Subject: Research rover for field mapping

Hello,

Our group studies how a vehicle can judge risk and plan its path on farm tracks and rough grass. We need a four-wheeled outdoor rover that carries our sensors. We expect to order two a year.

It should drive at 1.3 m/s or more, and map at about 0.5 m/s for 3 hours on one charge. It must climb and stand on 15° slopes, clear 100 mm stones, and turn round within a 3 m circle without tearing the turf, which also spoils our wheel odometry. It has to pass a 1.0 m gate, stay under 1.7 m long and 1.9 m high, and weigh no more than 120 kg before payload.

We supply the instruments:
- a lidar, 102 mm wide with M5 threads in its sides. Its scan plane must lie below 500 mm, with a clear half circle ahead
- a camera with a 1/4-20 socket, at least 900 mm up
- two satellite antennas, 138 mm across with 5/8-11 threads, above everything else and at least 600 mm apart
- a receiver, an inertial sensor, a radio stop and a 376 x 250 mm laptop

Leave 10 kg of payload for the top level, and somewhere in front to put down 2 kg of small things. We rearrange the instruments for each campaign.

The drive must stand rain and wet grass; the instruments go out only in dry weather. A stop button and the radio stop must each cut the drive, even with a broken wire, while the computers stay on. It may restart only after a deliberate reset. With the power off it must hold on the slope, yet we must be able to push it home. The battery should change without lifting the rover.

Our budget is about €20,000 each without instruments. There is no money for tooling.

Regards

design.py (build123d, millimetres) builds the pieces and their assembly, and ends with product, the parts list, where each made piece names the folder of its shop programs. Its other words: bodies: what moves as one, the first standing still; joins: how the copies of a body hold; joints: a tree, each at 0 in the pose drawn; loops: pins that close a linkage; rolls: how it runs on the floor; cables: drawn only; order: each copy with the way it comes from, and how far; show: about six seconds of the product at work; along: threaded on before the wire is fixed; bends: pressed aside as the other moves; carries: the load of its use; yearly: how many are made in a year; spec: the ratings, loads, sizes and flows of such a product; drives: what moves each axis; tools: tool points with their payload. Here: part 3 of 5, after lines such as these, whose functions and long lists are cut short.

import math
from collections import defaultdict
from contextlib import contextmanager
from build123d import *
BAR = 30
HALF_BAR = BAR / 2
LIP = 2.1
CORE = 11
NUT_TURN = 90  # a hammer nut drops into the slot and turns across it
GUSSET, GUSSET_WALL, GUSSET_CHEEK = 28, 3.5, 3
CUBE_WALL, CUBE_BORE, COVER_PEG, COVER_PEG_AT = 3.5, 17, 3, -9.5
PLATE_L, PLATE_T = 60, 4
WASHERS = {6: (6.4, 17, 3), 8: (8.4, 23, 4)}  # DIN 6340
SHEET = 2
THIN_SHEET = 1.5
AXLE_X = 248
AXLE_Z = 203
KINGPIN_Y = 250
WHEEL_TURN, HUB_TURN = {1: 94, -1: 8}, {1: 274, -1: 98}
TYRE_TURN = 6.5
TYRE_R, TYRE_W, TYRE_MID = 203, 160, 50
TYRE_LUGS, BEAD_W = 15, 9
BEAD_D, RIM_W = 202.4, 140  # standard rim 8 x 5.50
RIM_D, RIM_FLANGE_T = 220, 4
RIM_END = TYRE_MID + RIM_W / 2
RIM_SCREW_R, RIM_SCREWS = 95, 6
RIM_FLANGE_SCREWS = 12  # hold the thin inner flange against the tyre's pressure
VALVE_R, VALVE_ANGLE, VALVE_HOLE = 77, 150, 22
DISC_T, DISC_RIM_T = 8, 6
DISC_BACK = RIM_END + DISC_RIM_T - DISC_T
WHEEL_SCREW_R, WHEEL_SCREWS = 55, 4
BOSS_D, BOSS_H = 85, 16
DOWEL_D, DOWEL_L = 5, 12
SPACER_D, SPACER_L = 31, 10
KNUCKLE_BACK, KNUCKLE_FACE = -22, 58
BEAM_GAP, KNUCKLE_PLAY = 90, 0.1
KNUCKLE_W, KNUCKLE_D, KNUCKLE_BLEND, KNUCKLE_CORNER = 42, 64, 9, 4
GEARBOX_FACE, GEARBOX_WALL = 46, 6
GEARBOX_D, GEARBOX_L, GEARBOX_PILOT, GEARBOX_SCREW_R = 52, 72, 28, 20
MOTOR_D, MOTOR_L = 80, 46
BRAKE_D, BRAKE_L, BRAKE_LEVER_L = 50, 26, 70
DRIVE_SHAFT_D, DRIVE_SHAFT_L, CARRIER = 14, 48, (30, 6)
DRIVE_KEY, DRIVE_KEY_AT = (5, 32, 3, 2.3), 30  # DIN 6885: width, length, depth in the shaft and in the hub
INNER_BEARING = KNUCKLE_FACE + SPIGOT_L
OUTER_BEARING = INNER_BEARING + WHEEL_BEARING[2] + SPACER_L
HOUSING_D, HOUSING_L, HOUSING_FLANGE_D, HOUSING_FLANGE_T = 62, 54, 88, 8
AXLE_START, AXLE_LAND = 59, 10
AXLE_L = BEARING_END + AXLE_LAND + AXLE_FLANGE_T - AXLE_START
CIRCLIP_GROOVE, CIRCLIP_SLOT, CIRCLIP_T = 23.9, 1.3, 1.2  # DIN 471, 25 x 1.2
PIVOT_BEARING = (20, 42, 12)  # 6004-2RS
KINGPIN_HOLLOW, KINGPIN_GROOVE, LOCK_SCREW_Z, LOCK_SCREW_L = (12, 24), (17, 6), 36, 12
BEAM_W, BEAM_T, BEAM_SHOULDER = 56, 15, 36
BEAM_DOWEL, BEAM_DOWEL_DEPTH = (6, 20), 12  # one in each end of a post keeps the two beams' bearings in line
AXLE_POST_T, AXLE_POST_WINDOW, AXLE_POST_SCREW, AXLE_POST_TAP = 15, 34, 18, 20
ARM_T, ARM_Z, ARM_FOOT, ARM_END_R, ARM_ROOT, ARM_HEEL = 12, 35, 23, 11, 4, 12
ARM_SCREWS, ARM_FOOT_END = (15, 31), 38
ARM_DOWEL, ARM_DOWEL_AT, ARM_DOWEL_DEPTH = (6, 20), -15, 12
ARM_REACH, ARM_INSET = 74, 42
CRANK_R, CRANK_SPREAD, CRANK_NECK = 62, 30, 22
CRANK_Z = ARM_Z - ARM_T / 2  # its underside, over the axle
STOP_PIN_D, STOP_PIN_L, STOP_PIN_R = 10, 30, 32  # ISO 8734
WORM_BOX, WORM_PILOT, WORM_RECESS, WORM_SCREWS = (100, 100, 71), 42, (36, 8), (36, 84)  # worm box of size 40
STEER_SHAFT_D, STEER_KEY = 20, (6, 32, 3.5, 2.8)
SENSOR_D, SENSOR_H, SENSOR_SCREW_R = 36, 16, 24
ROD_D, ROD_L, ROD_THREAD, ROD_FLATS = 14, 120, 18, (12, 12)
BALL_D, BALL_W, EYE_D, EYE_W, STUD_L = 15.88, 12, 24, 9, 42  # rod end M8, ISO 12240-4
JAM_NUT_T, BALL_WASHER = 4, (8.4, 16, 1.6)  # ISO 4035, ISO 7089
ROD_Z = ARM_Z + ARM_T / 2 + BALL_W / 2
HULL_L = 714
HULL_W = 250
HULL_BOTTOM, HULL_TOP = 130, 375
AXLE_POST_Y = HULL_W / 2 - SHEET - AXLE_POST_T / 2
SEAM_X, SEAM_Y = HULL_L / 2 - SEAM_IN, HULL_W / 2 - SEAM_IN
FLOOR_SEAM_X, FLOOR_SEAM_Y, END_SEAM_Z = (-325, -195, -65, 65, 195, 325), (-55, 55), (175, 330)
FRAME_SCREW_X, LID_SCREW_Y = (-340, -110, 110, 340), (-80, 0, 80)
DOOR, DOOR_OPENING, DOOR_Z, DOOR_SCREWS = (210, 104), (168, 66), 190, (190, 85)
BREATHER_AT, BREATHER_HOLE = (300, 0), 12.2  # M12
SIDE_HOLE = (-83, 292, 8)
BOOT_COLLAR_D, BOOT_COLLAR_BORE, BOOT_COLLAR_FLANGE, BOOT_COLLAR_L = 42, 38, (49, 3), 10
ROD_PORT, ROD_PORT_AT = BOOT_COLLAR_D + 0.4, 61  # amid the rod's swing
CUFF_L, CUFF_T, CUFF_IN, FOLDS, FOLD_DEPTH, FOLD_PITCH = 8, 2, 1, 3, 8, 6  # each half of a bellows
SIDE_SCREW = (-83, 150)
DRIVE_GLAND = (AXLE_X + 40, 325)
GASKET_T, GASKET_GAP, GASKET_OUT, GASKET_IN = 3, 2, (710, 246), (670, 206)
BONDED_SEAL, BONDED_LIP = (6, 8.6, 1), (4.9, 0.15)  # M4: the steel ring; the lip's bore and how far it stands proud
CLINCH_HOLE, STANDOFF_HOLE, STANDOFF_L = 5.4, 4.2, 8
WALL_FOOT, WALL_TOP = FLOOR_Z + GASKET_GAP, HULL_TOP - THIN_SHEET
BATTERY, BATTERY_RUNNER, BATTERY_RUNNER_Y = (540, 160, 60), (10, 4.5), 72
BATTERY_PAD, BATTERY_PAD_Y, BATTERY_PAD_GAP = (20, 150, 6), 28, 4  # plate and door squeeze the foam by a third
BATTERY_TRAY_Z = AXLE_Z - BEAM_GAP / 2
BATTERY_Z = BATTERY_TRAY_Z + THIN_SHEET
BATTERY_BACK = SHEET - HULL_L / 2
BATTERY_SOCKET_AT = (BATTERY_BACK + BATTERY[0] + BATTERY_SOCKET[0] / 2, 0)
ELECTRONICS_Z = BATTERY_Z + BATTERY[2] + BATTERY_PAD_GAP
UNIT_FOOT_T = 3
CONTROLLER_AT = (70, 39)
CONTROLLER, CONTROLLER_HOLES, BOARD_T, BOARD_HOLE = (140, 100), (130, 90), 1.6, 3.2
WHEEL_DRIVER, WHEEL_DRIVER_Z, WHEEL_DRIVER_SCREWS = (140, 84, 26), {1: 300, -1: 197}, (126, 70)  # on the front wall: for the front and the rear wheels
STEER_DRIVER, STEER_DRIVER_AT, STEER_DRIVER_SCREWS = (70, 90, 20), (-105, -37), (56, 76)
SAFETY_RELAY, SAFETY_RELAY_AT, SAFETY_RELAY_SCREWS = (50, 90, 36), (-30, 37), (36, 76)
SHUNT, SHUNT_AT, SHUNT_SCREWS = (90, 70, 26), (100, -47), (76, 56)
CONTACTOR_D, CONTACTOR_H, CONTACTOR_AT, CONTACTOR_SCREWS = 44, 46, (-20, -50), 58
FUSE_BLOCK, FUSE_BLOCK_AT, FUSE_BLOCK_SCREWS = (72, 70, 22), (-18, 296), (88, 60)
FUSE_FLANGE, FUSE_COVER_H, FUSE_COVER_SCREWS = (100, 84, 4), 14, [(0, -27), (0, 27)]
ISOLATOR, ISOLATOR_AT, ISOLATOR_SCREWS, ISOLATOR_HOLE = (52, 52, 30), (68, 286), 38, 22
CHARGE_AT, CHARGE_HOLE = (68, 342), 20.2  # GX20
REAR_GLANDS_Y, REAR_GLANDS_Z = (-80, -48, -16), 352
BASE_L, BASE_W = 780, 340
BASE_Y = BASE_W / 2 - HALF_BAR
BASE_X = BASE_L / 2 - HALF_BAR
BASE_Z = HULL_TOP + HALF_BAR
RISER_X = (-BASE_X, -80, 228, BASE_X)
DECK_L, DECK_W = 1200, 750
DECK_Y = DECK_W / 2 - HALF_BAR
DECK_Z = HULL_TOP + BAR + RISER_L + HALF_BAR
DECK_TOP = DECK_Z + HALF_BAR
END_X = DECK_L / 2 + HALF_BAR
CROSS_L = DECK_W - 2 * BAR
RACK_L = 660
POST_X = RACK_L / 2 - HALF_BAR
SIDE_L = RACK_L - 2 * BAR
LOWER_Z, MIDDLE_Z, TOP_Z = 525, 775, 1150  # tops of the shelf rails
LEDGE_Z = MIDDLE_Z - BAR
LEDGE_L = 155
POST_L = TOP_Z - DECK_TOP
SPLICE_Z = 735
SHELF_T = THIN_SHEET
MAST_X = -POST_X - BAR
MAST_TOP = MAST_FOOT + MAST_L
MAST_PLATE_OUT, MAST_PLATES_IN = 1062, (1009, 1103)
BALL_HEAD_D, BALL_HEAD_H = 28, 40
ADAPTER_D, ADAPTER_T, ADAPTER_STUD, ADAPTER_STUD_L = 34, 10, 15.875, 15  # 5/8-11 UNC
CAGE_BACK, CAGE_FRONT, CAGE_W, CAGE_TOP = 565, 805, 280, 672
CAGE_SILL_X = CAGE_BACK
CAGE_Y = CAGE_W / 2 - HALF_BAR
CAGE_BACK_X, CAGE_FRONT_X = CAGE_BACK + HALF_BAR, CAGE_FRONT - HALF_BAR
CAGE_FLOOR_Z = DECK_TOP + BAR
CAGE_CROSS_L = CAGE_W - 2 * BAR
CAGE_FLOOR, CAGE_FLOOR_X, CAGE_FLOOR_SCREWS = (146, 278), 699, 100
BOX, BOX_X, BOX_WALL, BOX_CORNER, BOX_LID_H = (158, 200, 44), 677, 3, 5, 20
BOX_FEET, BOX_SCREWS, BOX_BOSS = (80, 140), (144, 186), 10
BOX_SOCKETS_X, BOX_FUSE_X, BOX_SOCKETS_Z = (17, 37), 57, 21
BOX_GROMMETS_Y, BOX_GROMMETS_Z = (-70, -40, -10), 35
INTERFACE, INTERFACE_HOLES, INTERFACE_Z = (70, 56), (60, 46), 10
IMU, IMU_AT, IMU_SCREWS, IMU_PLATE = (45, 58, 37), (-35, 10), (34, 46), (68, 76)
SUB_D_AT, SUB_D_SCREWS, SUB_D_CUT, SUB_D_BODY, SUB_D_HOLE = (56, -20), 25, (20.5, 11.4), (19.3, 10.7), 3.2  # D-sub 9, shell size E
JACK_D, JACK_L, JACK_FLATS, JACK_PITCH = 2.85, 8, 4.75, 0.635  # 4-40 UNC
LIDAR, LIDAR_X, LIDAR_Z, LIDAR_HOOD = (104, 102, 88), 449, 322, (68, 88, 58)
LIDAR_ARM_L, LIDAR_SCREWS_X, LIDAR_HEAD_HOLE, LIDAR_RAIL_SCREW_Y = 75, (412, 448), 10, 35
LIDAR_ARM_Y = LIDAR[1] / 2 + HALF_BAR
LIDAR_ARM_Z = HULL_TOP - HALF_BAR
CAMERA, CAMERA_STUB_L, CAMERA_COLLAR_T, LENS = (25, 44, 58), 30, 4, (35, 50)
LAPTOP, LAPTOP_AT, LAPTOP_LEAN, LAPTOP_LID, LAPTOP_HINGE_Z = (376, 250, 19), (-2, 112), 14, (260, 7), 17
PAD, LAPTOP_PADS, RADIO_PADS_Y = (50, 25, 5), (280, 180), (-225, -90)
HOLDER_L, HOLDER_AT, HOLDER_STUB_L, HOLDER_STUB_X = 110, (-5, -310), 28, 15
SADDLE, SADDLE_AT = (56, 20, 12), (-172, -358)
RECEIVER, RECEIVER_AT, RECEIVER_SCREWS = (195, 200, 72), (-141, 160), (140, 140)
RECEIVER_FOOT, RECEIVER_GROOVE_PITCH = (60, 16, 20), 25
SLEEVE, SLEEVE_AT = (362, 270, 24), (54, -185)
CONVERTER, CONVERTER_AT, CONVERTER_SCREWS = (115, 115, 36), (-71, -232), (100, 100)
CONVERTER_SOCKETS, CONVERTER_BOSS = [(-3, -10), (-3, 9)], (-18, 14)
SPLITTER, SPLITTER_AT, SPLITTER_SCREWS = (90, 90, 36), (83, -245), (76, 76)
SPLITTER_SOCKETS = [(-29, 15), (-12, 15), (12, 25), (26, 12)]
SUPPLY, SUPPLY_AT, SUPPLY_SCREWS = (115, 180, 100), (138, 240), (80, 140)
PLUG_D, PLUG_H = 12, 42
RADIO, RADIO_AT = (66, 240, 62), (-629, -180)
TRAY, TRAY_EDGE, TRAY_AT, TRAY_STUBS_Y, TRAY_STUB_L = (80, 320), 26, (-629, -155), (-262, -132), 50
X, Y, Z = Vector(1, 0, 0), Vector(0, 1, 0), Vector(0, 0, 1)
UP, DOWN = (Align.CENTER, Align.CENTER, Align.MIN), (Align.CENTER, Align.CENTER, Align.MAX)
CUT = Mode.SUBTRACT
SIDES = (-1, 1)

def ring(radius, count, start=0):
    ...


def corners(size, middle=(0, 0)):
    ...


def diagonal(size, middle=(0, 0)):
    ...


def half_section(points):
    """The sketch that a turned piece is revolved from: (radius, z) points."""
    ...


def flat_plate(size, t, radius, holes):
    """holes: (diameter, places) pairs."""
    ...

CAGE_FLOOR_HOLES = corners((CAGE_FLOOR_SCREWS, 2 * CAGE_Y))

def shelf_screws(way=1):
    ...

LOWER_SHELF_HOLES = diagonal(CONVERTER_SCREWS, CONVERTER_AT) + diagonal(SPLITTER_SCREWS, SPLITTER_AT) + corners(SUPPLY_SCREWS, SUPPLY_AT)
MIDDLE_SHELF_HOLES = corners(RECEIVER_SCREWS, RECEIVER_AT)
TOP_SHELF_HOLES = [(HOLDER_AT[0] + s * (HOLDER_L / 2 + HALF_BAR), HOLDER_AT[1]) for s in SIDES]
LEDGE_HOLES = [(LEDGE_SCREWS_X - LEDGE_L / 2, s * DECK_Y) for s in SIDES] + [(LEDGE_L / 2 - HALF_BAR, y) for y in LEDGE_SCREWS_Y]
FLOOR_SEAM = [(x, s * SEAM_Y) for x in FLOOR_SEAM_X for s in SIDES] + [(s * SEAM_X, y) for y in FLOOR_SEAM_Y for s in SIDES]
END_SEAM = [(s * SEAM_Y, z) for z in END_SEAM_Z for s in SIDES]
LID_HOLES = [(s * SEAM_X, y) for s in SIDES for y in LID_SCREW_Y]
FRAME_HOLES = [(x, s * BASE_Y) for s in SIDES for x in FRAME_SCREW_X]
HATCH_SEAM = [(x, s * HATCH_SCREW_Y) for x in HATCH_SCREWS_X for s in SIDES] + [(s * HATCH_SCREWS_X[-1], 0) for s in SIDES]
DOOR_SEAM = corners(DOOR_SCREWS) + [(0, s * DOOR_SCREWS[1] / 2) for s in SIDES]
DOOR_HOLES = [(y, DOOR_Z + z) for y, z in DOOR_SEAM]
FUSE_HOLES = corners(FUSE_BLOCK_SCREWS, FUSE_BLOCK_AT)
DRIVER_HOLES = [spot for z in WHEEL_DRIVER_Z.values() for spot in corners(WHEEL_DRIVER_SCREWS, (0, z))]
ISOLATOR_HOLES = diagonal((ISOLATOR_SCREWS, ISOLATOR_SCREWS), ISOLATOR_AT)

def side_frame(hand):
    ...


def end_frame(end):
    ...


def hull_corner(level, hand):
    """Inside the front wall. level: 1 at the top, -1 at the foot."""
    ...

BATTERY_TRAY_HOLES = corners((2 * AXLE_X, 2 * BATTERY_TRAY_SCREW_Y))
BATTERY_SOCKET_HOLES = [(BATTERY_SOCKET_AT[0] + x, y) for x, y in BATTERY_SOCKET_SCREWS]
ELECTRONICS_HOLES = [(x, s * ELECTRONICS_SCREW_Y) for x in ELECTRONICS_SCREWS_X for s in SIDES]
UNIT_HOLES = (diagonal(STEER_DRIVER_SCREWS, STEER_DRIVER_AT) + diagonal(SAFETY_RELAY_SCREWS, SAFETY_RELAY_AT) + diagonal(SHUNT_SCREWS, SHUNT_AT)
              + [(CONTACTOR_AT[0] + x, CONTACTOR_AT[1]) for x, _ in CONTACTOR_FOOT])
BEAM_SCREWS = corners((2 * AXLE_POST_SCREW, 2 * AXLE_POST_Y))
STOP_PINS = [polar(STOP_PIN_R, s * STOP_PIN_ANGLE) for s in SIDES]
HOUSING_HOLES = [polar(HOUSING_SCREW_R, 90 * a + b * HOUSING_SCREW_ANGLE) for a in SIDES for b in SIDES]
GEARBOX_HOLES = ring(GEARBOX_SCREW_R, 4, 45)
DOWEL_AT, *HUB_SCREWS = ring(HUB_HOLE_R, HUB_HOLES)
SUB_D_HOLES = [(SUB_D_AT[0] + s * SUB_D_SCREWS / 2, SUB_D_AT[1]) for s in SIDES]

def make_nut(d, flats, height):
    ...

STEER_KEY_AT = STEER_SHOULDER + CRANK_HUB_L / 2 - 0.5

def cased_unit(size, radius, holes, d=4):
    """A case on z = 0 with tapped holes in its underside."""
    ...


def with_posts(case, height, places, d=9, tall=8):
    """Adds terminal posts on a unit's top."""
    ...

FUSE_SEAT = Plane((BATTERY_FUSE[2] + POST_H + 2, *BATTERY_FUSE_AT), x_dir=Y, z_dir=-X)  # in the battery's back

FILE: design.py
def make_receiver_foot():
    """Stands on y = 0 toward -y, before a corner of the bumper."""
    length, depth, height = RECEIVER_FOOT
    with BuildPart() as foot:
        with BuildSketch(Plane.XZ):
            Trapezoid(length, height, 45, align=(Align.CENTER, Align.MIN))
        extrude(amount=depth)
        with Locations(Plane((0, -depth, height / 2), z_dir=-Y)):
            Cylinder(6.5, 8, mode=CUT)
            Cylinder(4.5, 4, align=DOWN)
    return foot.part


def make_saddle():
    length, depth, height = SADDLE
    with BuildPart() as saddle:
        with BuildSketch(Plane.XZ):
            Trapezoid(length, height, 60, align=(Align.CENTER, Align.MIN))
        extrude(amount=depth / 2, both=True)
        Cylinder(7, height + 6, align=UP)
        fillet(saddle.edges().group_by(Axis.Z)[-1], 3)
    return saddle.part


def make_sleeve():
    with BuildPart() as sleeve:
        with BuildSketch():
            RectangleRounded(SLEEVE[0], SLEEVE[1], 24)
        extrude(amount=SLEEVE[2])
        fillet(sleeve.edges().filter_by(Axis.Z, reverse=True), 10)
        with BuildSketch(Plane.XY.offset(SLEEVE[2] / 2)):  # the seam
            RectangleRounded(SLEEVE[0] + 2, SLEEVE[1] + 2, 25)
        extrude(amount=1.5, both=True)
    return sleeve.part


def die_cast_unit(size, screws, sockets):
    with BuildPart() as unit:
        add(with_posts(cased_unit(size, 4, diagonal(screws)), size[2], sockets, 13, 3))
        with Locations(*[(x, y, size[2] + 3) for x, y in sockets]):
            Cylinder(2, 18, align=DOWN, mode=CUT)
        with BuildSketch(Plane.XY.offset(size[2] - 6)):  # the lid's seam
            Rectangle(size[0] + 1, size[1] + 1)
            RectangleRounded(size[0] - 1.2, size[1] - 1.2, 3.4, mode=CUT)
        extrude(amount=0.8, mode=CUT)
    return unit.part


def make_converter():
    with BuildPart() as converter:
        add(die_cast_unit(CONVERTER, CONVERTER_SCREWS, CONVERTER_SOCKETS))
        add(flat_plate((CONVERTER[0] + 6, CONVERTER[1] + 6), 3, 5, [(4, diagonal(CONVERTER_SCREWS))]))
        with Locations(Plane((CONVERTER_BOSS[0], -CONVERTER[1] / 2, CONVERTER_BOSS[1]), z_dir=-Y)):
            Cylinder(8, 3, align=UP)
            Cylinder(4.5, 7, align=UP)
    return converter.part


def make_splitter():
    return die_cast_unit(SPLITTER, SPLITTER_SCREWS, SPLITTER_SOCKETS)


def make_supply():
    length, depth, height = SUPPLY
    with BuildPart() as supply:
        add(cased_unit(SUPPLY, 2, corners(SUPPLY_SCREWS)))
        for s in SIDES:
            with BuildSketch(Plane.XZ.offset(s * depth / 2)):
                with Locations((0, height / 2)):
                    with GridLocations(22, 7, 5, 13):
                        Rectangle(17, 4)
            extrude(amount=-s * 4, mode=CUT)
        with Locations((-length / 2, 0, 30)):
            Box(24, 70, 16)  # terminal strip
    return supply.part


def make_plug():
    with BuildPart() as plug:
        revolve(half_section([(0, -16), (1.6, -16), (2, -15), (2, 0), (PLUG_D / 2, 0), (PLUG_D / 2, PLUG_H - 6), (PLUG_D / 2 - 2, PLUG_H), (0, PLUG_H)]), Axis.Z)
    return plug.part


def make_radio_case():
    with BuildPart() as case:
        Box(*RADIO, align=UP)
        fillet(case.edges(), 11)
        add(radio_band(), mode=CUT)
    return case.part


def radio_band():
    """The rubber band between the shells, with the button's bezel at -y."""
    width, length, height = RADIO
    with BuildPart() as band:
        with BuildSketch(Plane.XY.offset(height / 2 - 3)):
            RectangleRounded(width + 1, length + 1, 11.5)
            RectangleRounded(width - 6, length - 6, 8, mode=CUT)
        extrude(amount=6)
        with BuildSketch(Plane.XZ.offset(length / 2 - 4)):
            with Locations((0, height / 2)):
                RectangleRounded(42, 24, 4)
            with Locations((0, 12)):
                Rectangle(20, 16, align=(Align.CENTER, Align.CENTER))
        extrude(amount=6)
    return band.part


def make_radio_trim():
    _, length, height = RADIO
    with BuildPart() as trim:
        add(radio_band())
        with Locations(Plane((0, -length / 2, height / 2), z_dir=-Y)):
            Cylinder(9, 6, align=UP)
        with Locations(Plane((0, length / 2, height / 2), z_dir=Y)):
            Cylinder(15, 40, align=UP)
            Cylinder(11, 58, align=UP)
    return trim.part


def make_inertial_sensor():
    length, width, height = IMU
    with BuildPart() as sensor:
        add(cased_unit((length, width, height - 13), 3, corners(IMU_SCREWS), 3))
        with Locations((3, 0, 12)):
            Box(length - 8, width - 2, height - 12, align=UP)
        fillet(sensor.edges().group_by(Axis.Z)[-1], 3)
        with BuildSketch(Plane.XZ.offset(width / 2 - 1)):  # the window in its side
            with Locations((4, height - 8)):
                RectangleRounded(24, 8, 2)
        extrude(amount=-1.5, mode=CUT)
    return sensor.part


def make_sub_d():
    with BuildPart() as socket:
        add(flat_plate((31, 12.5), 1, 1.5, [(3.1, [(s * SUB_D_SCREWS / 2, 0) for s in SIDES])]))
        with BuildSketch():
            Trapezoid(17, 8.4, 80)
        extrude(amount=10)
        with BuildSketch():
            RectangleRounded(*SUB_D_BODY, 3)
        extrude(amount=-10)
    return socket.part


def make_jack_post():
    with BuildPart() as post:
        add(make_nut(JACK_D, JACK_FLATS, JACK_FLATS))
        Cylinder(JACK_D / 2 + 0.1, 1, align=UP)
        Cylinder(JACK_D / 2, JACK_L, align=DOWN)
    return post.part


# ======== Where each copy stands, and the order of assembly

PLACES, BODIES, JOINS, BENDS, STEPS = defaultdict(list), defaultdict(list, frame=[]), [], [], [[]]
ENDS, HANDS = {1: "front", -1: "rear"}, {1: "left", -1: "right"}
CORNERS = [(end, hand) for end in ENDS for hand in HANDS]


def xyz(point):
    return [round(c, 3) + 0 for c in Vector(point)]


def at(point, z=Z, x=None):
    return Plane(point, x_dir=x, z_dir=z).location


def axis_of(where, way=Z):
    return (where * Pos(way)).position - where.position


def place(piece, where, body="frame"):
    PLACES[piece].append(where)
    BODIES[body].append(last(piece))
    return last(piece)


def last(piece):
    return f"{piece}-{len(PLACES[piece])}"


def copies(piece, shape):
    return [where * shape for where in PLACES[piece]]


def put(what, way=None, travel=30, **more):
    STEPS[-1].append({"put": list(what), **({} if way is None else {"from": xyz(way), "travel": travel}), **more})


def fit(piece, where, way=None, travel=30, body="frame", **joins):
    """Places one copy and puts it in; press=other or glue=other joins the two."""
    copy = place(piece, where, body)
    JOINS.extend([copy, other, how] for how, other in joins.items())
    put([copy], way, travel)
    return copy


def fit_all(piece, places, way, travel=30, body="frame", **joins):
    row = [place(piece, where, body) for where in places]
    JOINS.extend([copy, other, how] for copy in row for how, other in joins.items())
    put(row, way, travel)
    return row


def screws(piece, points, way, body="frame"):
    """way points from the work to the heads. Screws in metal threads go in with medium threadlocker."""
    return fit_all(piece, [at(p, way) for p in points], way, int(piece.split("x")[-1].split(".")[0]) + 12, body)


def sealed_screws(piece, points, way):
    """M4 screws through the hull's skin, on bonded seals."""
    for point in points:
        put([place(f"Bonded seal {part}", at(point, way)) for part in ("ring", "lip")], way, 8)
    screws(piece, [Vector(p) + way * BONDED_SEAL[2] for p in points], way)


@contextmanager
def group(name, way=None, travel=30, **more):
    """What is put inside is built aside, and then goes in as one."""
    STEPS.append([])
    yield
    steps = STEPS.pop()
    STEPS[-1].append({"group": name, "steps": steps})
    put(["@" + name], way, travel, **more)


def slot_nuts(d, points, face, slot):
    """points lie on a bar's face, over its slot."""
    for point in points:
        seat = Vector(point) - face * LIP
        put([place(f"Hammer nut M{d}", at(seat, face, slot))], face, 12, turn={"at": xyz(seat), "axis": xyz(face), "angle": NUT_TURN})


def centre_screw(end, way):
    screws("Button screw M8x20", [Vector(end) + way * LIP], way)


@contextmanager
def bar_group(piece, start, end, x, way=None, travel=30, screwed=(0, 1)):
    """A bar with its centre screws, whose heads slide along the slots of the bars that it meets."""
    start, end = Vector(start), Vector(end)
    along = (end - start).normalized()
    with group(f"{piece.lower()} {len(PLACES[piece]) + 1}", way, travel):
        copy = fit(piece, at(start, along, x))
        for k in screwed:
            centre_screw((start, end)[k], (-along, along)[k])
        yield copy


def bar(*args, **words):
    with bar_group(*args, **words) as copy:
        return copy


def end_caps(copy, ends):
    for point, way in ends:
        fit("End cap", at(point, way, X), way, 15, press=copy)


def gusset(corner, a, b, across=False):
    """Its legs run along a and b; across: the slot under the second leg runs crosswise."""
    corner = Vector(corner)
    slot_nuts(6, [corner + a * HALF_BAR], b, a)
    slot_nuts(6, [corner + b * HALF_BAR], a, a.cross(b) if across else b)
    fit("Gusset M6", at(corner, b, a), (a + b).normalized(), 15)
    for leg, face in ((a, b), (b, a)):
        screws("Button screw M6x12", [corner + leg * HALF_BAR + face * GUSSET_WALL], face)


def joining_plate(piece, middle, face, along, slots):
    holes = [Vector(middle) + along * s * HALF_BAR for s in SIDES]
    for hole, slot in zip(holes, slots):
        slot_nuts(6, [hole], face, slot)
    fit(piece, at(middle, face, along), face, 15)
    screws("Button screw M6x12", [hole + face * PLATE_T for hole in holes], face)


def through_wall(piece, nut, point, out, wall, x=None):
    fit(piece, at(point, out, x), out, 45)
    fit(nut, at(Vector(point) - out * wall, -out), -out, 24)


def press_nuts(points, way, sheet):
    fit_all("Press nut M4", [at(p, way) for p in points], way, 6, press=sheet)


def bearing(kind, where, way, travel, inner_body, outer_body, seat):
    inner, outer = place(f"{kind} inner ring", where, inner_body), place(f"{kind} outer ring", where, outer_body)
    JOINS.append([outer, seat, "press"])
    put([inner, outer], way, travel)
    return inner


def key_in(piece, where, d, key, along, body):
    """It comes along the shaft and drops into its seat."""
    seat = where * at((d / 2 - 0.01 - key[2], 0, along), X, Z)
    put([place(piece, seat, body)], path=[xyz(axis_of(seat) * (key[2] + 0.5)), xyz(axis_of(where) * (key[1] + 10))])


# ---- Axle frames

def corner_name(end, hand):
    return f"{ENDS[end]} {HANDS[hand]}"


def corner_frame(end, hand):
    """On the kingpin: z runs outward along the wheel's axle, y is up."""
    return at((end * AXLE_X, hand * KINGPIN_Y, AXLE_Z), hand * Y, -hand * X)


def rod_balls(end, hand):
    return (Vector(end * (AXLE_X - CRANK_R), hand * CRANK_SPREAD, AXLE_Z + ROD_Z),
            Vector(end * (AXLE_X - ARM_REACH), hand * (KINGPIN_Y - ARM_INSET), AXLE_Z + ROD_Z))


def rod_end(end, hand, outer):
    """The inner one has a left-hand thread."""
    balls, name = rod_balls(end, hand), corner_name(end, hand)
    ball, way = balls[outer], (balls[outer] - balls[1 - outer]).normalized()
    rod_face = (balls[0] + balls[1]) / 2 + way * ROD_L / 2
    eye, core, nut = ("Rod end", "Rod ball", "Jam nut M8") if outer else ("Left-hand rod end", "Left-hand rod ball", "Left-hand jam nut M8")
    with group(f"{name} {('inner', 'outer')[outer]} rod end", way, 30):
        put([place(eye, at(ball, way, Z.cross(way)), f"{name} rod"), place(core, Pos(ball), f"{name} knuckle" if outer else f"{ENDS[end]} crank")])
        fit(nut, at(rod_face, way), -way, 25, f"{name} rod")

def rod_port(end, hand, inside=0):
    """On the side wall's inner face: z points into the hull, x toward the other axle."""
    return at((end * (AXLE_X - ROD_PORT_AT), hand * (HULL_W / 2 - SHEET - inside), AXLE_Z + ROD_Z), -hand * Y, -end * X)


def lay_tie_rod(end, hand):
    """With its bellows, whose wide clip is tightened once the collar is in."""
    inner, outer = rod_balls(end, hand)
    way, rod = (outer - inner).normalized(), f"{corner_name(end, hand)} rod"
    start, seat = (inner + outer) / 2 - way * ROD_L / 2, rod_port(end, hand, BOOT_COLLAR_L / 2).position
    with group(f"{corner_name(end, hand)} tie rod", Z, 15):
        tie = fit("Tie rod", at(start, way, Z.cross(way)), body=rod)
        bellows, cuff = place("Bellows wall half", rod_port(end, hand)), place("Bellows rod half", at(start + way * CUFF_IN, way), rod)
        put([bellows, cuff], way, ROD_L + 5)
        JOINS.append([cuff, tie, "clamp"])
        fit("Narrow clip", at(start + way * (CUFF_IN + CUFF_L / 2), way, Z), -way, 15, rod, clamp=cuff)
        fit("Wide clip", at(seat, Y, Z), hand * Y, 10, clamp=bellows)
        rod_end(end, hand, 0)
    ball_screw(inner, f"{ENDS[end]} crank")
    BENDS.extend([bellows, last(piece)] for piece in ("Tie rod", "Bellows rod half", "Narrow clip", "Left-hand rod end"))
    return bellows


def ball_screw(ball, body):
    fit("Plain washer M8", Pos(ball + Z * BALL_W / 2), Z, 10, body)
    screws("Button screw M8x25", [ball + Z * (BALL_W / 2 + BALL_WASHER[2])], Z, body)


def lay_steering(end):
    crank, inward = f"{ENDS[end]} crank", -end * X
    top = Vector(end * AXLE_X, 0, AXLE_Z + BEAM_GAP / 2 + BEAM_T)
    foot, shaft_frame = at(top, Z, inward), at(top, -Z, inward)
    with group(f"{ENDS[end]} steering drive", Z, 45):
        put([place("Steering gearmotor", foot), place("Steering shaft", shaft_frame, crank)])
        key_in("Steering key", shaft_frame, STEER_SHAFT_D, STEER_KEY, STEER_KEY_AT, crank)
        fit("Sensor magnet", foot * Pos(0, 0, WORM_BOX[2] - 0.1), Z, 15, crank)
        fit("Angle sensor", foot * Pos(0, 0, WORM_BOX[2]), Z, 15)
        screws("Cap screw M4x10", [top + Vector(s * SENSOR_SCREW_R, 0, WORM_BOX[2] + 4) for s in SIDES], Z)
    screws("Cap screw M6x25", [top + Vector(x, y, -BEAM_T) for x, y in corners(WORM_SCREWS)], -Z)
    under = Vector(end * AXLE_X, 0, AXLE_Z + CRANK_Z)
    with group(f"{ENDS[end]} linkage", -Z, 45):
        fit("Crank", at(under, Z, inward), body=crank)
        bellows = {hand: lay_tie_rod(end, hand) for hand in HANDS}
    fit("Washer M8", at(under, -Z), -Z, 10, crank)
    screws("Button screw M8x20", [under - Z * WASHERS[8][2]], -Z, crank)
    return bellows


def lay_beam(piece, end, level):
    """level: 1 for the upper beam, -1 for the lower."""
    face = Vector(end * AXLE_X, 0, AXLE_Z + level * BEAM_GAP / 2)
    beam = fit(piece, at(face, -level * Z, -end * level * Y))
    for hand in HANDS:
        bearing("Pivot bearing", at(face + Y * hand * KINGPIN_Y, level * Z), -level * Z, 20, f"{corner_name(end, hand)} knuckle", "frame", beam)
    return beam


def lay_axle_frame(end):
    def beam_screws(level):
        screws("Cap screw M6x30", [(end * AXLE_X + x, y, AXLE_Z + level * (BEAM_GAP / 2 + BEAM_T)) for x, y in BEAM_SCREWS], level * Z)

    beam = lay_beam("Upper beam", end, 1)
    pins = [Pos(end * (AXLE_X - a), b, AXLE_Z + BEAM_GAP / 2 + BEAM_T - STOP_PIN_L) for a, b in STOP_PINS]
    fit_all("Stop pin", pins, Z, 35, press=beam)
    bellows, posts = lay_steering(end), {}
    for hand in HANDS:
        with group(f"{corner_name(end, hand)} post", -Z, 20):
            posts[hand] = fit("Axle post", at((end * AXLE_X, hand * (HULL_W / 2 - SHEET), AXLE_Z), hand * Y, -hand * X))
            for s in SIDES:
                fit("Beam dowel", at((end * AXLE_X, hand * AXLE_POST_Y, AXLE_Z + s * (BEAM_GAP - BEAM_DOWEL[1]) / 2), s * Z), s * Z, 15, press=posts[hand])
    beam_screws(1)
    with group(f"{ENDS[end]} lower beam", -Z, 20):
        lower = lay_beam("Lower beam", end, -1)
    beam_screws(-1)
    return {1: beam, -1: lower, "posts": posts, "bellows": bellows}


# ---- Hull and base electrics

UNITS_Z = ELECTRONICS_Z + SHEET
CONTROLLER_Z = ELECTRONICS_Z + STANDOFF_L
FUSE_FRAME = at((-HULL_L / 2, *FUSE_BLOCK_AT), X, Y)


def driver_frame(end):
    """On the front wall's inner face: z points into the hull, y is up. end: the axle that the driver serves."""
    return at((HULL_L / 2 - SHEET, 0, WHEEL_DRIVER_Z[end]), -X, -Y)


def lay_hull_side(hand):
    out, collars = hand * Y, {}
    side = fit("Hull side", side_frame(hand))
    press_nuts([(x, hand * SEAM_Y, WALL_FOOT + SHEET) for x in FLOOR_SEAM_X], Z, side)
    fit("Blind grommet", at((-hand * SIDE_HOLE[0], hand * HULL_W / 2, SIDE_HOLE[1]), out), out, 10, press=side)
    earth = Vector(-hand * SIDE_SCREW[0], hand * HULL_W / 2, SIDE_SCREW[1])
    press_nuts([earth - out * SHEET], -out, side)
    sealed_screws("Button screw M4x10", [earth], out)
    for end in ENDS:
        press_nuts([(end * (HULL_L / 2 - 2 * SHEET), hand * SEAM_Y, z) for z in END_SEAM_Z], -end * X, side)
        collars[end] = fit("Boot collar", rod_port(end, hand, -SHEET), out, 20, glue=side)
        through_wall("Elbow gland", "Elbow gland nut", (end * DRIVE_GLAND[0], hand * HULL_W / 2, DRIVE_GLAND[1]), out, SHEET, end * X)
    return side, collars


def post_screws(hand):
    square = (2 * AXLE_POST_SCREW, 2 * AXLE_POST_SCREW)
    screws("Button screw M6x16", [(x, hand * HULL_W / 2, z) for end in ENDS for x, z in corners(square, (end * AXLE_X, AXLE_Z))], hand * Y)


def lay_end_wall(end):
    out, face = end * X, end * HULL_L / 2
    with group(f"{ENDS[end]} wall", out, 60):
        wall = fit(f"{ENDS[end].title()} wall", end_frame(end))
        press_nuts([(end * SEAM_X, y, WALL_TOP - SHEET) for y in LID_SCREW_Y], -Z, wall)
        press_nuts([(end * SEAM_X, y, WALL_FOOT + SHEET) for y in FLOOR_SEAM_Y], Z, wall)
        if end > 0:
            fit_all("Wheel driver", [driver_frame(axle) for axle in ENDS], -out)
            sealed_screws("Button screw M4x10", [(face, y, z) for y, z in DRIVER_HOLES], out)
        else:
            press_nuts([(face + SHEET, y, z) for y, z in DOOR_HOLES + FUSE_HOLES], X, wall)
            fit("Fuse block", FUSE_FRAME, out, 40)
            sealed_screws("Button screw M4x10", [(face - FUSE_FLANGE[2], y, z) for y, z in FUSE_HOLES], out)
            lid = at((face - FUSE_FLANGE[2], *FUSE_BLOCK_AT), out, Y)
            fit("Fuse cover", lid, out, 15)
            fit_all("Knurled screw", [lid * Pos(x, y, FUSE_COVER_H) for x, y in FUSE_COVER_SCREWS], out)
            fit("Isolator", at((face + SHEET, *ISOLATOR_AT), X, Y), X)
            sealed_screws("Button screw M4x10", [(face, y, z) for y, z in ISOLATOR_HOLES], out)
            fit("Isolator knob", at((face - SHEET, *ISOLATOR_AT), out, Y), out)
            through_wall("Charge socket", "Charge socket nut", (face, *CHARGE_AT), out, SHEET)
            for y in REAR_GLANDS_Y:
                through_wall("Cable gland", "Gland nut", (face, y, REAR_GLANDS_Z), out, SHEET)
    screws("Button screw M4x8", [(face, y, z) for y, z in END_SEAM], out)
    return wall


def sealant(piece, where, *wetted):
    copy = place(piece, where)
    JOINS.extend([copy, other, "glue"] for other in wetted)
    put([copy], in_place="poured")


CORNER_SEALS = {"Top corner seal A": (1, 1), "Top corner seal B": (1, -1), "Foot corner seal A": (-1, 1), "Foot corner seal B": (-1, -1)}


def lay_battery_tray():
    """It goes in from the back, between the beams."""
    with group("battery tray", -X, HULL_L):
        tray = fit("Battery tray", Pos(0, 0, BATTERY_TRAY_Z))
        press_nuts([(x, y, BATTERY_Z) for x, y in BATTERY_TRAY_HOLES], Z, tray)
        press_nuts([(x, y, ELECTRONICS_Z - THIN_SHEET) for x, y in ELECTRONICS_HOLES], -Z, tray)
    screws("Button screw M4x20", [(x, y, BATTERY_TRAY_Z - BEAM_T) for x, y in BATTERY_TRAY_HOLES], -Z)
    put([place("Battery socket", Pos(*BATTERY_SOCKET_AT, BATTERY_Z))], -X, 100)
    screws("Button screw M4x10", [(x, y, BATTERY_TRAY_Z) for x, y in BATTERY_SOCKET_HOLES], -Z)


def lay_electronics():
    """The plate goes in from the left; each unit comes off it upward, through the hatch."""
    units = (("Steering driver", STEER_DRIVER_AT), ("Safety relay", SAFETY_RELAY_AT), ("Shunt regulator", SHUNT_AT), ("Contactor", CONTACTOR_AT))
    standoffs = corners(CONTROLLER_HOLES, CONTROLLER_AT)
    with group("electronics", path=[xyz(Z * (BATTERY_PAD[2] + 1)), xyz(Y * HULL_W)]):
        plate = fit("Electronics plate", Pos(0, 0, ELECTRONICS_Z))
        press_nuts([(x, y, ELECTRONICS_Z) for x, y in UNIT_HOLES], -Z, plate)
        fit_all("Standoff", [Pos(x, y, ELECTRONICS_Z) for x, y in standoffs], Z, 15, press=plate)
        fit_all("Battery pad", [at((0, s * BATTERY_PAD_Y, ELECTRONICS_Z), -Z, Y) for s in SIDES], -Z, 10, glue=plate)
        put([place(piece, Pos(*spot, UNITS_Z)) for piece, spot in units], Z)
        screws("Button screw M4x8", [(x, y, UNITS_Z + UNIT_FOOT_T) for x, y in UNIT_HOLES], Z)
        fit("Controller board", Pos(*CONTROLLER_AT, CONTROLLER_Z), Z, 15)
        screws("Button screw M3x6", [(x, y, CONTROLLER_Z + BOARD_T) for x, y in standoffs], Z)
    screws("Button screw M4x8", [(x, y, UNITS_Z) for x, y in ELECTRONICS_HOLES], Z)


def cover(piece, gasket, where, t, seam, load=None):
    """A plate with its gasket and what load() fixes to it, screwed down on spacers. where: on its outer face, with z toward the hull."""
    way = axis_of(where)
    with group(piece.lower(), -way, 15):
        plate = fit(piece, where)
        fit(gasket, where * Pos(0, 0, t), way, 10, glue=plate)
        fit_all("Gasket spacer", [where * Pos(x, y, t) for x, y in seam], way, 10)
        if load:
            load(plate)
    sealed_screws("Button screw M4x10", [(where * Pos(x, y)).position for x, y in seam], -way)


def lay_hull():
    sides, collars, frames = {}, {}, {}
    with group("right side"):
        sides[-1], collars[-1] = lay_hull_side(-1)
    for end in ENDS:
        with group(f"{ENDS[end]} axle frame", Y, 180):
            frames[end] = lay_axle_frame(end)
    post_screws(-1)
    lay_battery_tray()
    lay_electronics()
    with group("left side", Y, 190):
        sides[1], collars[1] = lay_hull_side(1)
    post_screws(1)
    JOINS.extend([frames[end]["bellows"][hand], collars[hand][end], "clamp"] for end, hand in CORNERS)
    walls = {end: lay_end_wall(end) for end in ENDS}
    with group("lid", Z, 15):
        lid = fit("Hull lid", Pos(0, 0, WALL_TOP))
        press_nuts([(x, y, WALL_TOP) for x, y in HATCH_SEAM], -Z, lid)
    screws("Button screw M4x8", [(x, y, HULL_TOP) for x, y in LID_HOLES], Z)
    # Seams and axle posts are bedded in sealant
    JOINS.extend([lid, sheet, "glue"] for sheet in (*sides.values(), *walls.values()))
    JOINS.extend([sides[hand], other, "glue"] for end, hand in CORNERS for other in (walls[end], frames[end]["posts"][hand]))
    for end in ENDS:
        for piece, (level, hand) in CORNER_SEALS.items():
            sealant(piece, Rot(0, 0, 90 - 90 * end) * Pos(hull_corner(level, hand)), sides[end * hand], walls[end])
    for end, hand in CORNERS:
        for level in SIDES:
            sealant("Beam seal", at((end * AXLE_X, hand * HULL_W / 2, AXLE_Z + level * (BEAM_GAP + BEAM_T) / 2), hand * Y, X), sides[hand], frames[end][level])


def lay_covers():
    """Hatch and floor close the hull once the wheel drives are wired and the toe is set."""
    cover("Hatch", "Hatch gasket", at((0, 0, HULL_TOP + GASKET_GAP + THIN_SHEET), -Z, X), THIN_SHEET, HATCH_SEAM)
    cover("Hull floor", "Floor gasket", Pos(0, 0, HULL_BOTTOM), SHEET, FLOOR_SEAM,
          lambda _: through_wall("Breather", "Breather nut", (*BREATHER_AT, HULL_BOTTOM), -Z, SHEET))


def lay_battery():
    """It goes in last, from the back, with the rover on its wheels; the door's pad holds it in its socket."""
    stand, door = Pos(BATTERY_BACK, 0, BATTERY_Z), at((-HULL_L / 2 - GASKET_GAP - SHEET, 0, DOOR_Z), X, Y)
    with group("battery", -X, BATTERY[0] + 40):
        fit("Battery", stand)
        fit("Battery fuse", stand * FUSE_SEAT.location, -X, 40)
    cover("Battery door", "Door gasket", door, SHEET, DOOR_SEAM,
          lambda plate: fit("Battery pad", door * Pos(0, -BATTERY_PAD[0] + 4, SHEET) * Rot(0, 0, 90), X, 10, glue=plate))


# ---- Knuckles, and wheels

def lay_knuckle(end, hand):
    name, frame, out, inward = corner_name(end, hand), corner_frame(end, hand), hand * Y, -end * X
    knuckle, wheel, turned = f"{name} knuckle", f"{name} wheel", frame * Rot(0, 0, HUB_TURN[end])

    def station(along, base=frame):
        return base * Pos(0, 0, along)

    def circle(holes, along):
        return [(frame * Pos(x, y, along)).position for x, y in holes]

    rod_end(end, hand, 1)
    with group(knuckle, out, 170):
        block, arm = fit("Knuckle", frame, body=knuckle), frame.position + Z * ARM_Z
        fit("Arm dowel", at(arm + inward * (KNUCKLE_W - ARM_DOWEL[1]) / 2 + out * ARM_DOWEL_AT, inward), inward, 15, knuckle, press=block)
        with group(f"{name} drive", -out, 120):
            motor = GEARBOX_FACE - GEARBOX_L
            stack = [place("Wheel gearbox", station(GEARBOX_FACE), knuckle), place("Wheel motor", at(station(motor).position, out, inward), knuckle),
                     place("Wheel brake", station(motor - MOTOR_L), knuckle), place("Wheel encoder", station(motor - MOTOR_L - BRAKE_L), knuckle),
                     place("Drive shaft", station(GEARBOX_FACE, turned), wheel)]
            put([*stack, place("Brake lever", at(station(motor - MOTOR_L - BRAKE_L / 2).position, out, inward), knuckle)])
            key_in("Drive key", station(GEARBOX_FACE, turned), DRIVE_SHAFT_D, DRIVE_KEY, DRIVE_KEY_AT, wheel)
        screws("Cap screw M4x12", circle(GEARBOX_HOLES, GEARBOX_FACE + GEARBOX_WALL), out, knuckle)
        with group(f"{name} bearing unit", out, 50):
            housing = fit("Bearing housing", station(KNUCKLE_FACE), body=knuckle)
            rings = [bearing("Wheel bearing", station(OUTER_BEARING), -out, 55, wheel, knuckle, housing)]
            fit("Shaft seal", at(station(KNUCKLE_FACE + HOUSING_L).position, -out), out, 15, knuckle, press=housing)
            axle = fit("Axle", station(AXLE_START, turned), out, 65, wheel)
            fit("Bearing spacer", station(OUTER_BEARING - SPACER_L), -out, 40, wheel)
            rings.append(bearing("Wheel bearing", station(INNER_BEARING), -out, 30, wheel, knuckle, housing))
            JOINS.extend([inner, axle, "press"] for inner in rings)
            fit("Circlip", station(INNER_BEARING - CIRCLIP_T, turned), -out, 15, wheel)
            fit("Hub dowel", turned * Pos(*DOWEL_AT, AXLE_START + AXLE_L - DOWEL_L / 2), out, 15, wheel, press=axle)
        screws("Cap screw M6x20", circle(HOUSING_HOLES, KNUCKLE_FACE + HOUSING_FLANGE_T), out, knuckle)
        fit("Steering arm", at(arm, inward.cross(out), inward), inward, 20, knuckle)
        screws("Cap screw M6x35", [arm + inward * (KNUCKLE_W / 2 + ARM_FOOT) + out * along for along in ARM_SCREWS], inward, knuckle)
    for s in SIDES:
        head = frame.position + Z * s * (BEAM_GAP / 2 + PIVOT_BEARING[2])
        fit("Kingpin", at(head, s * Z), s * Z, 25, knuckle)
    lock = frame.position - inward * (KINGPIN_GROOVE[0] / 2 + LOCK_SCREW_L)
    screws(f"Set screw M6x{LOCK_SCREW_L}", [lock + Z * s * LOCK_SCREW_Z for s in SIDES], -inward, knuckle)
    ball_screw(rod_balls(end, hand)[1], knuckle)


def lay_wheel(end, hand):
    wheel, out, frame = f"{corner_name(end, hand)} wheel", hand * Y, corner_frame(end, hand)
    turned, hub = frame * Rot(0, 0, WHEEL_TURN[end]), frame * Rot(0, 0, HUB_TURN[end]) * Pos(0, 0, DISC_BACK)
    flange_back = RIM_END - RIM_W - RIM_FLANGE_T

    def circle(radius, count, along):
        return [(turned * Pos(x, y, along)).position for x, y in ring(radius, count)]

    fit("Hub", hub, out, 30, wheel)
    screws("Countersunk screw M4x20", [(hub * Pos(x, y, BOSS_H)).position for x, y in HUB_SCREWS], out, wheel)
    with group(wheel, out, 170):
        barrel = fit("Rim barrel", turned * Pos(0, 0, RIM_END), body=wheel)
        fit("Rim flange", turned * Pos(0, 0, flange_back), -out, 15, wheel)
        screws("Button screw M5x12", circle(RIM_SCREW_R, RIM_FLANGE_SCREWS, flange_back), -out, wheel)
        tread = Rot(0, 0, TYRE_TURN) if end == hand else Rot(0, 0, TYRE_TURN + 180 / TYRE_LUGS) * Rot(180, 0, 0)  # front and rear treads point opposite ways
        tyre = place("Tyre", frame * Pos(0, 0, TYRE_MID) * tread, wheel)
        put([tyre, place("Inner tube", turned * Pos(0, 0, TYRE_MID) * Rot(0, 0, VALVE_ANGLE), wheel)], out, 160)
        JOINS.append([tyre, barrel, "press"])  # the tube's air presses the beads onto seat, flange and disc
        fit("Wheel disc", turned * Pos(0, 0, DISC_BACK), out, 30, wheel)
        screws("Countersunk screw M5x16", circle(RIM_SCREW_R, RIM_SCREWS, DISC_BACK + DISC_T), out, wheel)
    screws("Countersunk screw M8x20", circle(WHEEL_SCREW_R, WHEEL_SCREWS, DISC_BACK + DISC_T), out, wheel)


# ---- Base frame, lidar and deck

def lay_base_frame():
    foot, head = HULL_TOP + BAR, DECK_Z - HALF_BAR
    bolts = [Vector(x, y, HULL_TOP) for x, y in FRAME_HOLES]
    with group("base frame", Z, 40):
        for end in ENDS:
            fit("Base cross rail", at((end * BASE_X, -BASE_W / 2, BASE_Z), Y, Z), None if end > 0 else Z)
        for hand in HANDS:
            y = hand * BASE_Y
            with bar_group("Base rail", (HALF_BAR - BASE_X, y, BASE_Z), (BASE_X - HALF_BAR, y, BASE_Z), Z, hand * Y, 40):
                for x in RISER_X[1:3]:
                    way = math.copysign(1, x)
                    bar("Riser", (x, y, foot), (x, y, head), X, way * X, BASE_X - abs(x) + 10)
                    gusset((x - HALF_BAR, y, foot), -X, Z)
            for end in ENDS:
                bar("Riser", (end * BASE_X, y, foot), (end * BASE_X, y, head), X, hand * Y, 40)
        slot_nuts(6, bolts, -Z, X)
    screws("Button screw M6x12", [(p.X, p.Y, WALL_TOP - SHEET) for p in bolts], -Z)


def lay_lidar():
    bolts = [Vector(BASE_X, s * LIDAR_RAIL_SCREW_Y, HULL_TOP) for s in SIDES]
    slot_nuts(6, bolts, -Z, Y)
    with group("lidar", X, 40):
        fit("Lidar rail", at((BASE_X, -LIDAR_ARM_Y - HALF_BAR, LIDAR_ARM_Z), Y, Z))
        stand = Pos(LIDAR_X, 0, LIDAR_Z)
        for s in SIDES:
            y = s * LIDAR_ARM_Y
            bar("Lidar arm", (BASE_L / 2, y, LIDAR_ARM_Z), (BASE_L / 2 + LIDAR_ARM_L, y, LIDAR_ARM_Z), s * Z, s * Y, 40, screwed=(0,))
        put([place("Lidar", stand), place("Lidar hood", stand * Pos(0, 0, LIDAR[2])), place("Lidar plugs", stand)], X, 80)
        for s in SIDES:
            screws("Cap screw M5x30", [(x, s * (LIDAR_ARM_Y + CORE / 2), LIDAR_ARM_Z) for x in LIDAR_SCREWS_X], s * Y)
    fit_all("Washer M6", [at(p - Z * BAR, -Z) for p in bolts], -Z, 10)
    screws("Cap screw M6x40", [p - Z * (BAR + WASHERS[6][2]) for p in bolts], -Z)


def across(x, z):
    """The ends and the upright of a bar that spans the rack's width."""
    return (x, -CROSS_L / 2, z), (x, CROSS_L / 2, z), Z


def lay_deck():
    for x in RISER_X:
        bar("Deck cross rail", *across(x, DECK_Z), Y, 540)
    for hand in HANDS:
        y = hand * BASE_Y
        bar("Nose rail", (BASE_L / 2, y, DECK_Z), (DECK_L / 2, y, DECK_Z), Z, hand * Y, 220)
        gusset((BASE_L / 2, y, DECK_Z - HALF_BAR), X, -Z)
    for hand in HANDS:
        y = hand * DECK_Y
        bar("Deck rail", (-DECK_L / 2, y, DECK_Z), (DECK_L / 2, y, DECK_Z), Z, X, 1010)
        for end in ENDS:
            bar("Post", (end * POST_X, y, DECK_TOP), (end * POST_X, y, TOP_Z), X, end * X, 310, screwed=(0,))
    for end, piece in ((1, "Front rail"), (-1, "Tail rail")):
        rail = fit(piece, at((end * END_X, -DECK_W / 2, DECK_Z), Y, Z), Y, 760)
        if end < 0:
            for y in TRAY_STUBS_Y[::-1]:
                bar("Tray stub", (-END_X, y, DECK_TOP), (-END_X, y, DECK_TOP + TRAY_STUB_L), X, -Y, 270, screwed=(0,))
        end_caps(rail, [((end * END_X, s * DECK_W / 2, DECK_Z), s * Y) for s in SIDES])


# ---- Rack and instruments

def shelf(piece, top, way, load):
    """Hammer nuts, the shelf with what load() fixes to it, and its screws."""
    holes, face = shelf_screws(way), top + SHELF_T
    for x, y in holes:
        slot_nuts(5, [(x, y, top)], Z, X if abs(y) == DECK_Y else Y)
    with group(piece.lower(), Z, TOP_Z - top + 20):
        load(fit(piece, Pos(0, 0, top)), face)
    screws("Cap screw M5x10", [(x, y, face) for x, y in holes], Z)


PLUGS = {"converter": [("Red plug", 0), ("Black plug", 1)], "splitter": [("Black plug", 0), ("Black plug", 1), ("Red plug", 2), ("Red plug", 3)]}
SOCKET_Z = LOWER_Z + SHELF_T + CONVERTER[2] + 3


def lower_load(_, face):
    units = [place(piece, Pos(*spot, face)) for piece, spot in (("Converter", CONVERTER_AT), ("Splitter", SPLITTER_AT), ("Instrument supply", SUPPLY_AT))]
    put(units, Z, 15)
    screws("Button screw M4x10", [(x, y, LOWER_Z) for x, y in LOWER_SHELF_HOLES], -Z)
    for unit, name, spot, sockets in ((units[0], "converter", CONVERTER_AT, CONVERTER_SOCKETS), (units[1], "splitter", SPLITTER_AT, SPLITTER_SOCKETS)):
        for piece, k in PLUGS[name]:
            fit(piece, Pos(*spot, SOCKET_Z) * Pos(*sockets[k]), Z, 25, press=unit)  # its contact spring grips the socket


def middle_load(panel, face):
    stand = Pos(*RECEIVER_AT, face)
    bumpers = [place("Receiver bumper", stand * Rot(0, 0, turn) * Pos(0, 22 - RECEIVER[1] / 2)) for turn in (0, 180)]
    feet = [place("Receiver foot", stand * Pos(s * RECEIVER[0] / 2, -RECEIVER[1] / 2)) for s in SIDES]
    put([place("Receiver", stand), *bumpers, *feet], Z, 15)
    screws("Button screw M4x10", [(x, y, MIDDLE_Z) for x, y in MIDDLE_SHELF_HOLES], -Z)
    fit("Laptop sleeve", Pos(*SLEEVE_AT, face), Z, 15, rests=panel)


def pads_under(places, face, base):
    # Each half of a hook-and-loop pad is glued to its side and the halves part by hand; they are drawn as one
    pads = fit_all("Pad", [Pos(x, y, face) for x, y in places], Z, 10, glue=base)
    return lambda unit: JOINS.extend([pad, unit, "glue"] for pad in pads)


def top_load(panel, face):
    x, y = HOLDER_AT
    fit("Holder rail", at((x - HOLDER_L / 2, y, face + HALF_BAR), X, Z), Z, 15)
    for s, (hole_x, _) in zip(SIDES, TOP_SHELF_HOLES):
        corner = Vector(x + s * HOLDER_L / 2, y, face)
        fit("Gusset M8", at(corner, Z, s * X), Z, 40)
        screws("Button screw M8x16", [corner + Vector(s * GUSSET_WALL, 0, HALF_BAR)], s * X)
        screws("Button screw M8x16", [(hole_x, y, face + GUSSET_WALL)], Z)
        fit("Lock nut M8", at((hole_x, y, TOP_Z), -Z), -Z, 20)
    fit("Holder stub", Pos(HOLDER_STUB_X, y, face + BAR), Z, 15)
    gusset((HOLDER_STUB_X - HALF_BAR, y, face + BAR), -X, Z)
    fit("Cable saddle", Pos(*SADDLE_AT, face), Z, 15, glue=panel)
    stick = pads_under(corners(LAPTOP_PADS, LAPTOP_AT), face, panel)
    stand = Pos(*LAPTOP_AT, face + PAD[2])
    laptop = [place("Laptop base", stand), place("Laptop lid", stand * Pos(0, -LAPTOP[1] / 2, LAPTOP_HINGE_Z) * Rot(LAPTOP_LEAN, 0, 0))]
    put(laptop, Z, 15)
    stick(laptop[0])


CAMERA_TOP = TOP_Z - BAR - CAMERA_STUB_L - CAMERA_COLLAR_T


def lay_rack():
    def side_rails(piece, top, way=Z):
        for hand in HANDS:
            bar(piece, (-SIDE_L / 2, hand * DECK_Y, top - HALF_BAR), (SIDE_L / 2, hand * DECK_Y, top - HALF_BAR), Z, way, TOP_Z - top + 40)

    def cross_rails(top, ends=ENDS):
        for end in ends:
            bar("Cross rail", *across(end * POST_X, top - HALF_BAR), Z, TOP_Z - top + 40)

    side_rails("Side rail", LOWER_Z)
    for end, hand in CORNERS:  # these gussets cover the key holes of the rails' screws, so they follow them
        gusset((end * RACK_L / 2, hand * DECK_Y, DECK_TOP), end * X, Z)
    cross_rails(LOWER_Z)
    shelf("Lower shelf", LOWER_Z, 1, lower_load)
    side_rails("Side rail", LEDGE_Z)
    side_rails("Side rail", MIDDLE_Z)
    cross_rails(MIDDLE_Z)
    shelf("Middle shelf", MIDDLE_Z, 1, middle_load)
    with group("top frame", Z, 40):
        side_rails("Top side rail", TOP_Z)
        bar("Cross rail", *across(0, TOP_Z - HALF_BAR), X, 330)
    cross_rails(TOP_Z, [-1])
    with bar_group("Camera rail", *across(POST_X, TOP_Z - HALF_BAR), Z, 110):
        bar("Camera stub", (POST_X, 0, TOP_Z - BAR), (POST_X, 0, TOP_Z - BAR - CAMERA_STUB_L), X, Y, 370, screwed=(0,))
    shelf("Top shelf", TOP_Z, -1, top_load)
    for k, where in enumerate(PLACES["Post"]):
        end_caps(f"Post-{k + 1}", [(where.position + Z * POST_L, Z)])
    fit("Thread adapter", Pos(POST_X, 0, CAMERA_TOP), -Z, 20)
    fit("Camera", Pos(POST_X, 0, CAMERA_TOP), -Z, 15)
    fit("Lens", at((POST_X + CAMERA[0] / 2, 0, CAMERA_TOP - CAMERA[2] / 2), X), X, 15)


def lay_ledge():
    z, front = LEDGE_Z - HALF_BAR, RACK_L / 2 + LEDGE_L
    holes = [Vector(front - LEDGE_L / 2 + x, y, LEDGE_Z) for x, y in LEDGE_HOLES]
    with group("ledge", X, 30):
        bar("Cross rail", *across(front - HALF_BAR, z))
        fit_all("Ledge rail", [at((RACK_L / 2, hand * DECK_Y, z), X, Z) for hand in HANDS], -X, 40)
        for hole in holes:
            slot_nuts(5, [hole], Z, X if abs(hole.Y) == DECK_Y else Y)
        fit("Ledge shelf", Pos(front - LEDGE_L / 2, 0, LEDGE_Z), Z, 15)
        screws("Cap screw M5x10", [hole + Z * SHELF_T for hole in holes], Z)
    for hand in HANDS:
        for way in SIDES:
            joining_plate("Splice plate", (RACK_L / 2, hand * DECK_Y + way * HALF_BAR, z), way * Y, X, (Z, X))
        joining_plate("Splice plate", (-POST_X, hand * DECK_W / 2, SPLICE_Z), hand * Y, Z, (Z, Z))


ANTENNA_Z = MAST_TOP + BALL_HEAD_H + ADAPTER_T


def lay_masts():
    for hand in HANDS:
        y = hand * DECK_Y
        fit("Mast", at((MAST_X, y, MAST_TOP), -Z, X), -X, 15)
        for way, z in [(hand, MAST_PLATE_OUT)] + [(-hand, z) for z in MAST_PLATES_IN]:
            joining_plate("Mast plate", (-RACK_L / 2, y + way * HALF_BAR, z), way * Y, X, (Z, Z))
        fit("Ball head", at((MAST_X, y, MAST_TOP), Z, -hand * X), Z, 25)
        fit("Antenna adapter", Pos(MAST_X, y, MAST_TOP + BALL_HEAD_H), Z, 20)
        fit("Antenna", Pos(MAST_X, y, ANTENNA_Z), Z, 25)


BOX_AT = Vector(BOX_X, 0, CAGE_FLOOR_Z + SHEET)
BOX_TOP = BOX_AT + Z * (BOX[2] + BOX_LID_H)

def lay_box():
    def spots(places, origin):
        return [origin + Vector(x, y) for x, y in places]

    with group("interface box", Z, 15):
        box = fit("Interface box", Pos(BOX_AT))
        fit_all("Insert M3", [Pos(p) for p in spots(corners(BOX_SCREWS), BOX_AT + Z * BOX[2])], Z, 12, press=box)  # knurled and set with heat
        fit("Interface board", Pos(BOX_AT + Z * INTERFACE_Z), Z, 45)
        screws("Tapping screw 2.9x9.5", spots(corners(INTERFACE_HOLES), BOX_AT + Z * (INTERFACE_Z + BOARD_T)), Z)
        fittings = [("Red socket", "Socket nut"), ("Black socket", "Socket nut"), ("Fuse holder", "Fuse holder nut")]
        for (piece, nut), x in zip(fittings, (*BOX_SOCKETS_X, BOX_FUSE_X)):
            through_wall(piece, nut, BOX_AT + Vector(x, -BOX[1] / 2, BOX_SOCKETS_Z), -Y, BOX_WALL)
        fit_all("Grommet", [at(BOX_AT + Vector(-BOX[0] / 2, y, BOX_GROMMETS_Z), -X) for y in BOX_GROMMETS_Y], -X, 12, press=box)  # they spring behind the wall
    screws("Button screw M4x8", spots(corners(BOX_FEET), BOX_AT + Z * BOX_WALL), Z)
    with group("interface lid", Z, 15):
        fit("Interface lid", Pos(BOX_AT + Z * BOX[2]))
        sensor = BOX_TOP + Vector(IMU_AT)
        fit("Sensor plate", Pos(sensor), Z, 10)
        fit("Inertial sensor", Pos(sensor + Z * PLATE_T), Z, 10)
        screws("Button screw M3x12", spots(corners(IMU_SCREWS), sensor - Z * BOX_WALL), -Z)
        fit("D-sub socket", Pos(BOX_TOP + Vector(SUB_D_AT)), Z, 20)
        for point in spots(SUB_D_HOLES, BOX_TOP + Z):
            fit("Jack post", at(point, Z, Y), Z, 15)
            fit("Jack nut", at(point - Z * (BOX_WALL + 1), -Z, Y), -Z, 10)
    screws("Cap screw M3x20", spots(corners(BOX_SCREWS), BOX_TOP - Z * 6), Z)


def cage_corner(piece, middle, ways):
    """ways: its three outer faces. Returns its copy and its place."""
    a, b, c = ways
    where = at(middle, c, a) if a.cross(b).dot(c) > 0 else at(middle, a, c)
    return place(piece, where), where


def corner_screws(middle, ways):
    for way in ways:
        screws("Button screw M8x20", [Vector(middle) - way * (HALF_BAR - CUBE_WALL)], way)


def cube(middle, ways):
    copy, _ = cage_corner("Corner cube", middle, ways)
    put([copy], ways[1], 35)
    corner_screws(middle, ways)
    for way in ways:
        fit("Cube cap", at(Vector(middle) + way * HALF_BAR, way), way, 8, press=copy)


def lay_cage():
    low, high = CAGE_FLOOR_Z - HALF_BAR, CAGE_TOP - HALF_BAR
    holes = [Vector(CAGE_FLOOR_X + x, y, CAGE_FLOOR_Z) for x, y in CAGE_FLOOR_HOLES]

    def sill(x, z, hole_way, way):
        return fit("Cage sill", at((x, -CAGE_W / 2, z), Y, hole_way.cross(Y)), way, 15)

    def cross_bar(x, z, way):
        fit("Cage cross bar", at((x, -CAGE_CROSS_L / 2, z), Y, Z), way, 15)

    with group("cage", Z, 30):
        sills = [(sill(CAGE_SILL_X, low, X, None), CAGE_SILL_X, low)]
        for hand in HANDS:
            y = hand * CAGE_Y
            bar("Cage bottom bar", (CAGE_SILL_X + HALF_BAR, y, low), (CAGE_FRONT - BAR, y, low), Z, hand * Y, 40, screwed=(0,))
        slot_nuts(5, holes, Z, X)
        with group("cage floor", Z, 15):
            floor = fit("Cage floor", Pos(CAGE_FLOOR_X, 0, CAGE_FLOOR_Z))
            press_nuts([(x, y, CAGE_FLOOR_Z) for x, y in corners(BOX_FEET, (BOX_X, 0))], -Z, floor)
        screws("Cap screw M5x10", [hole + Z * SHEET for hole in holes], Z)
        lay_box()
        with group("cage back", -X, 15):  # the posts' screws are tightened through the sill before it is laid on the other
            sills.append((sill(CAGE_BACK_X, low + BAR, Z, None), CAGE_BACK_X, low + BAR))
            for hand in HANDS:
                y = hand * CAGE_Y
                bar("Cage back post", (CAGE_BACK_X, y, CAGE_FLOOR_Z + BAR), (CAGE_BACK_X, y, high - HALF_BAR), X, hand * Y, 40, screwed=(0,))
        cross_bar(CAGE_FRONT_X, low, X)
        for hand in HANDS:
            y = hand * CAGE_Y
            gusset((CAGE_BACK + BAR, y, CAGE_FLOOR_Z), X, Z, across=True)
            fit("Cage front post", Pos(CAGE_FRONT_X, y, CAGE_FLOOR_Z), X, 15)
            cube((CAGE_FRONT_X, y, low), (X, hand * Y, -Z))
        cross_bar(CAGE_BACK_X, high, Z)
        cross_bar(CAGE_FRONT_X, high, Z)
        for hand in HANDS:
            y, ways = hand * CAGE_Y, (X, hand * Y, Z)
            fit("Cage top bar", at((CAGE_BACK + BAR, y, high), X, Z), Z, 15)
            cube((CAGE_BACK_X, y, high), (-X, hand * Y, Z))
            corner, where = cage_corner("Round corner", (CAGE_FRONT_X, y, high), ways)
            put([corner], hand * Y, 35)
            corner_screws(where.position, ways)
            fit("Corner cover", where, hand * Y, 35, press=corner)
        for copy, x, z in sills:
            end_caps(copy, [((x, s * CAGE_W / 2, z), s * Y) for s in SIDES])
    for hand in HANDS:
        gusset((END_X + HALF_BAR, hand * CAGE_Y, DECK_TOP), X, -Z, across=True)


TRAY_Z = DECK_TOP + TRAY_STUB_L
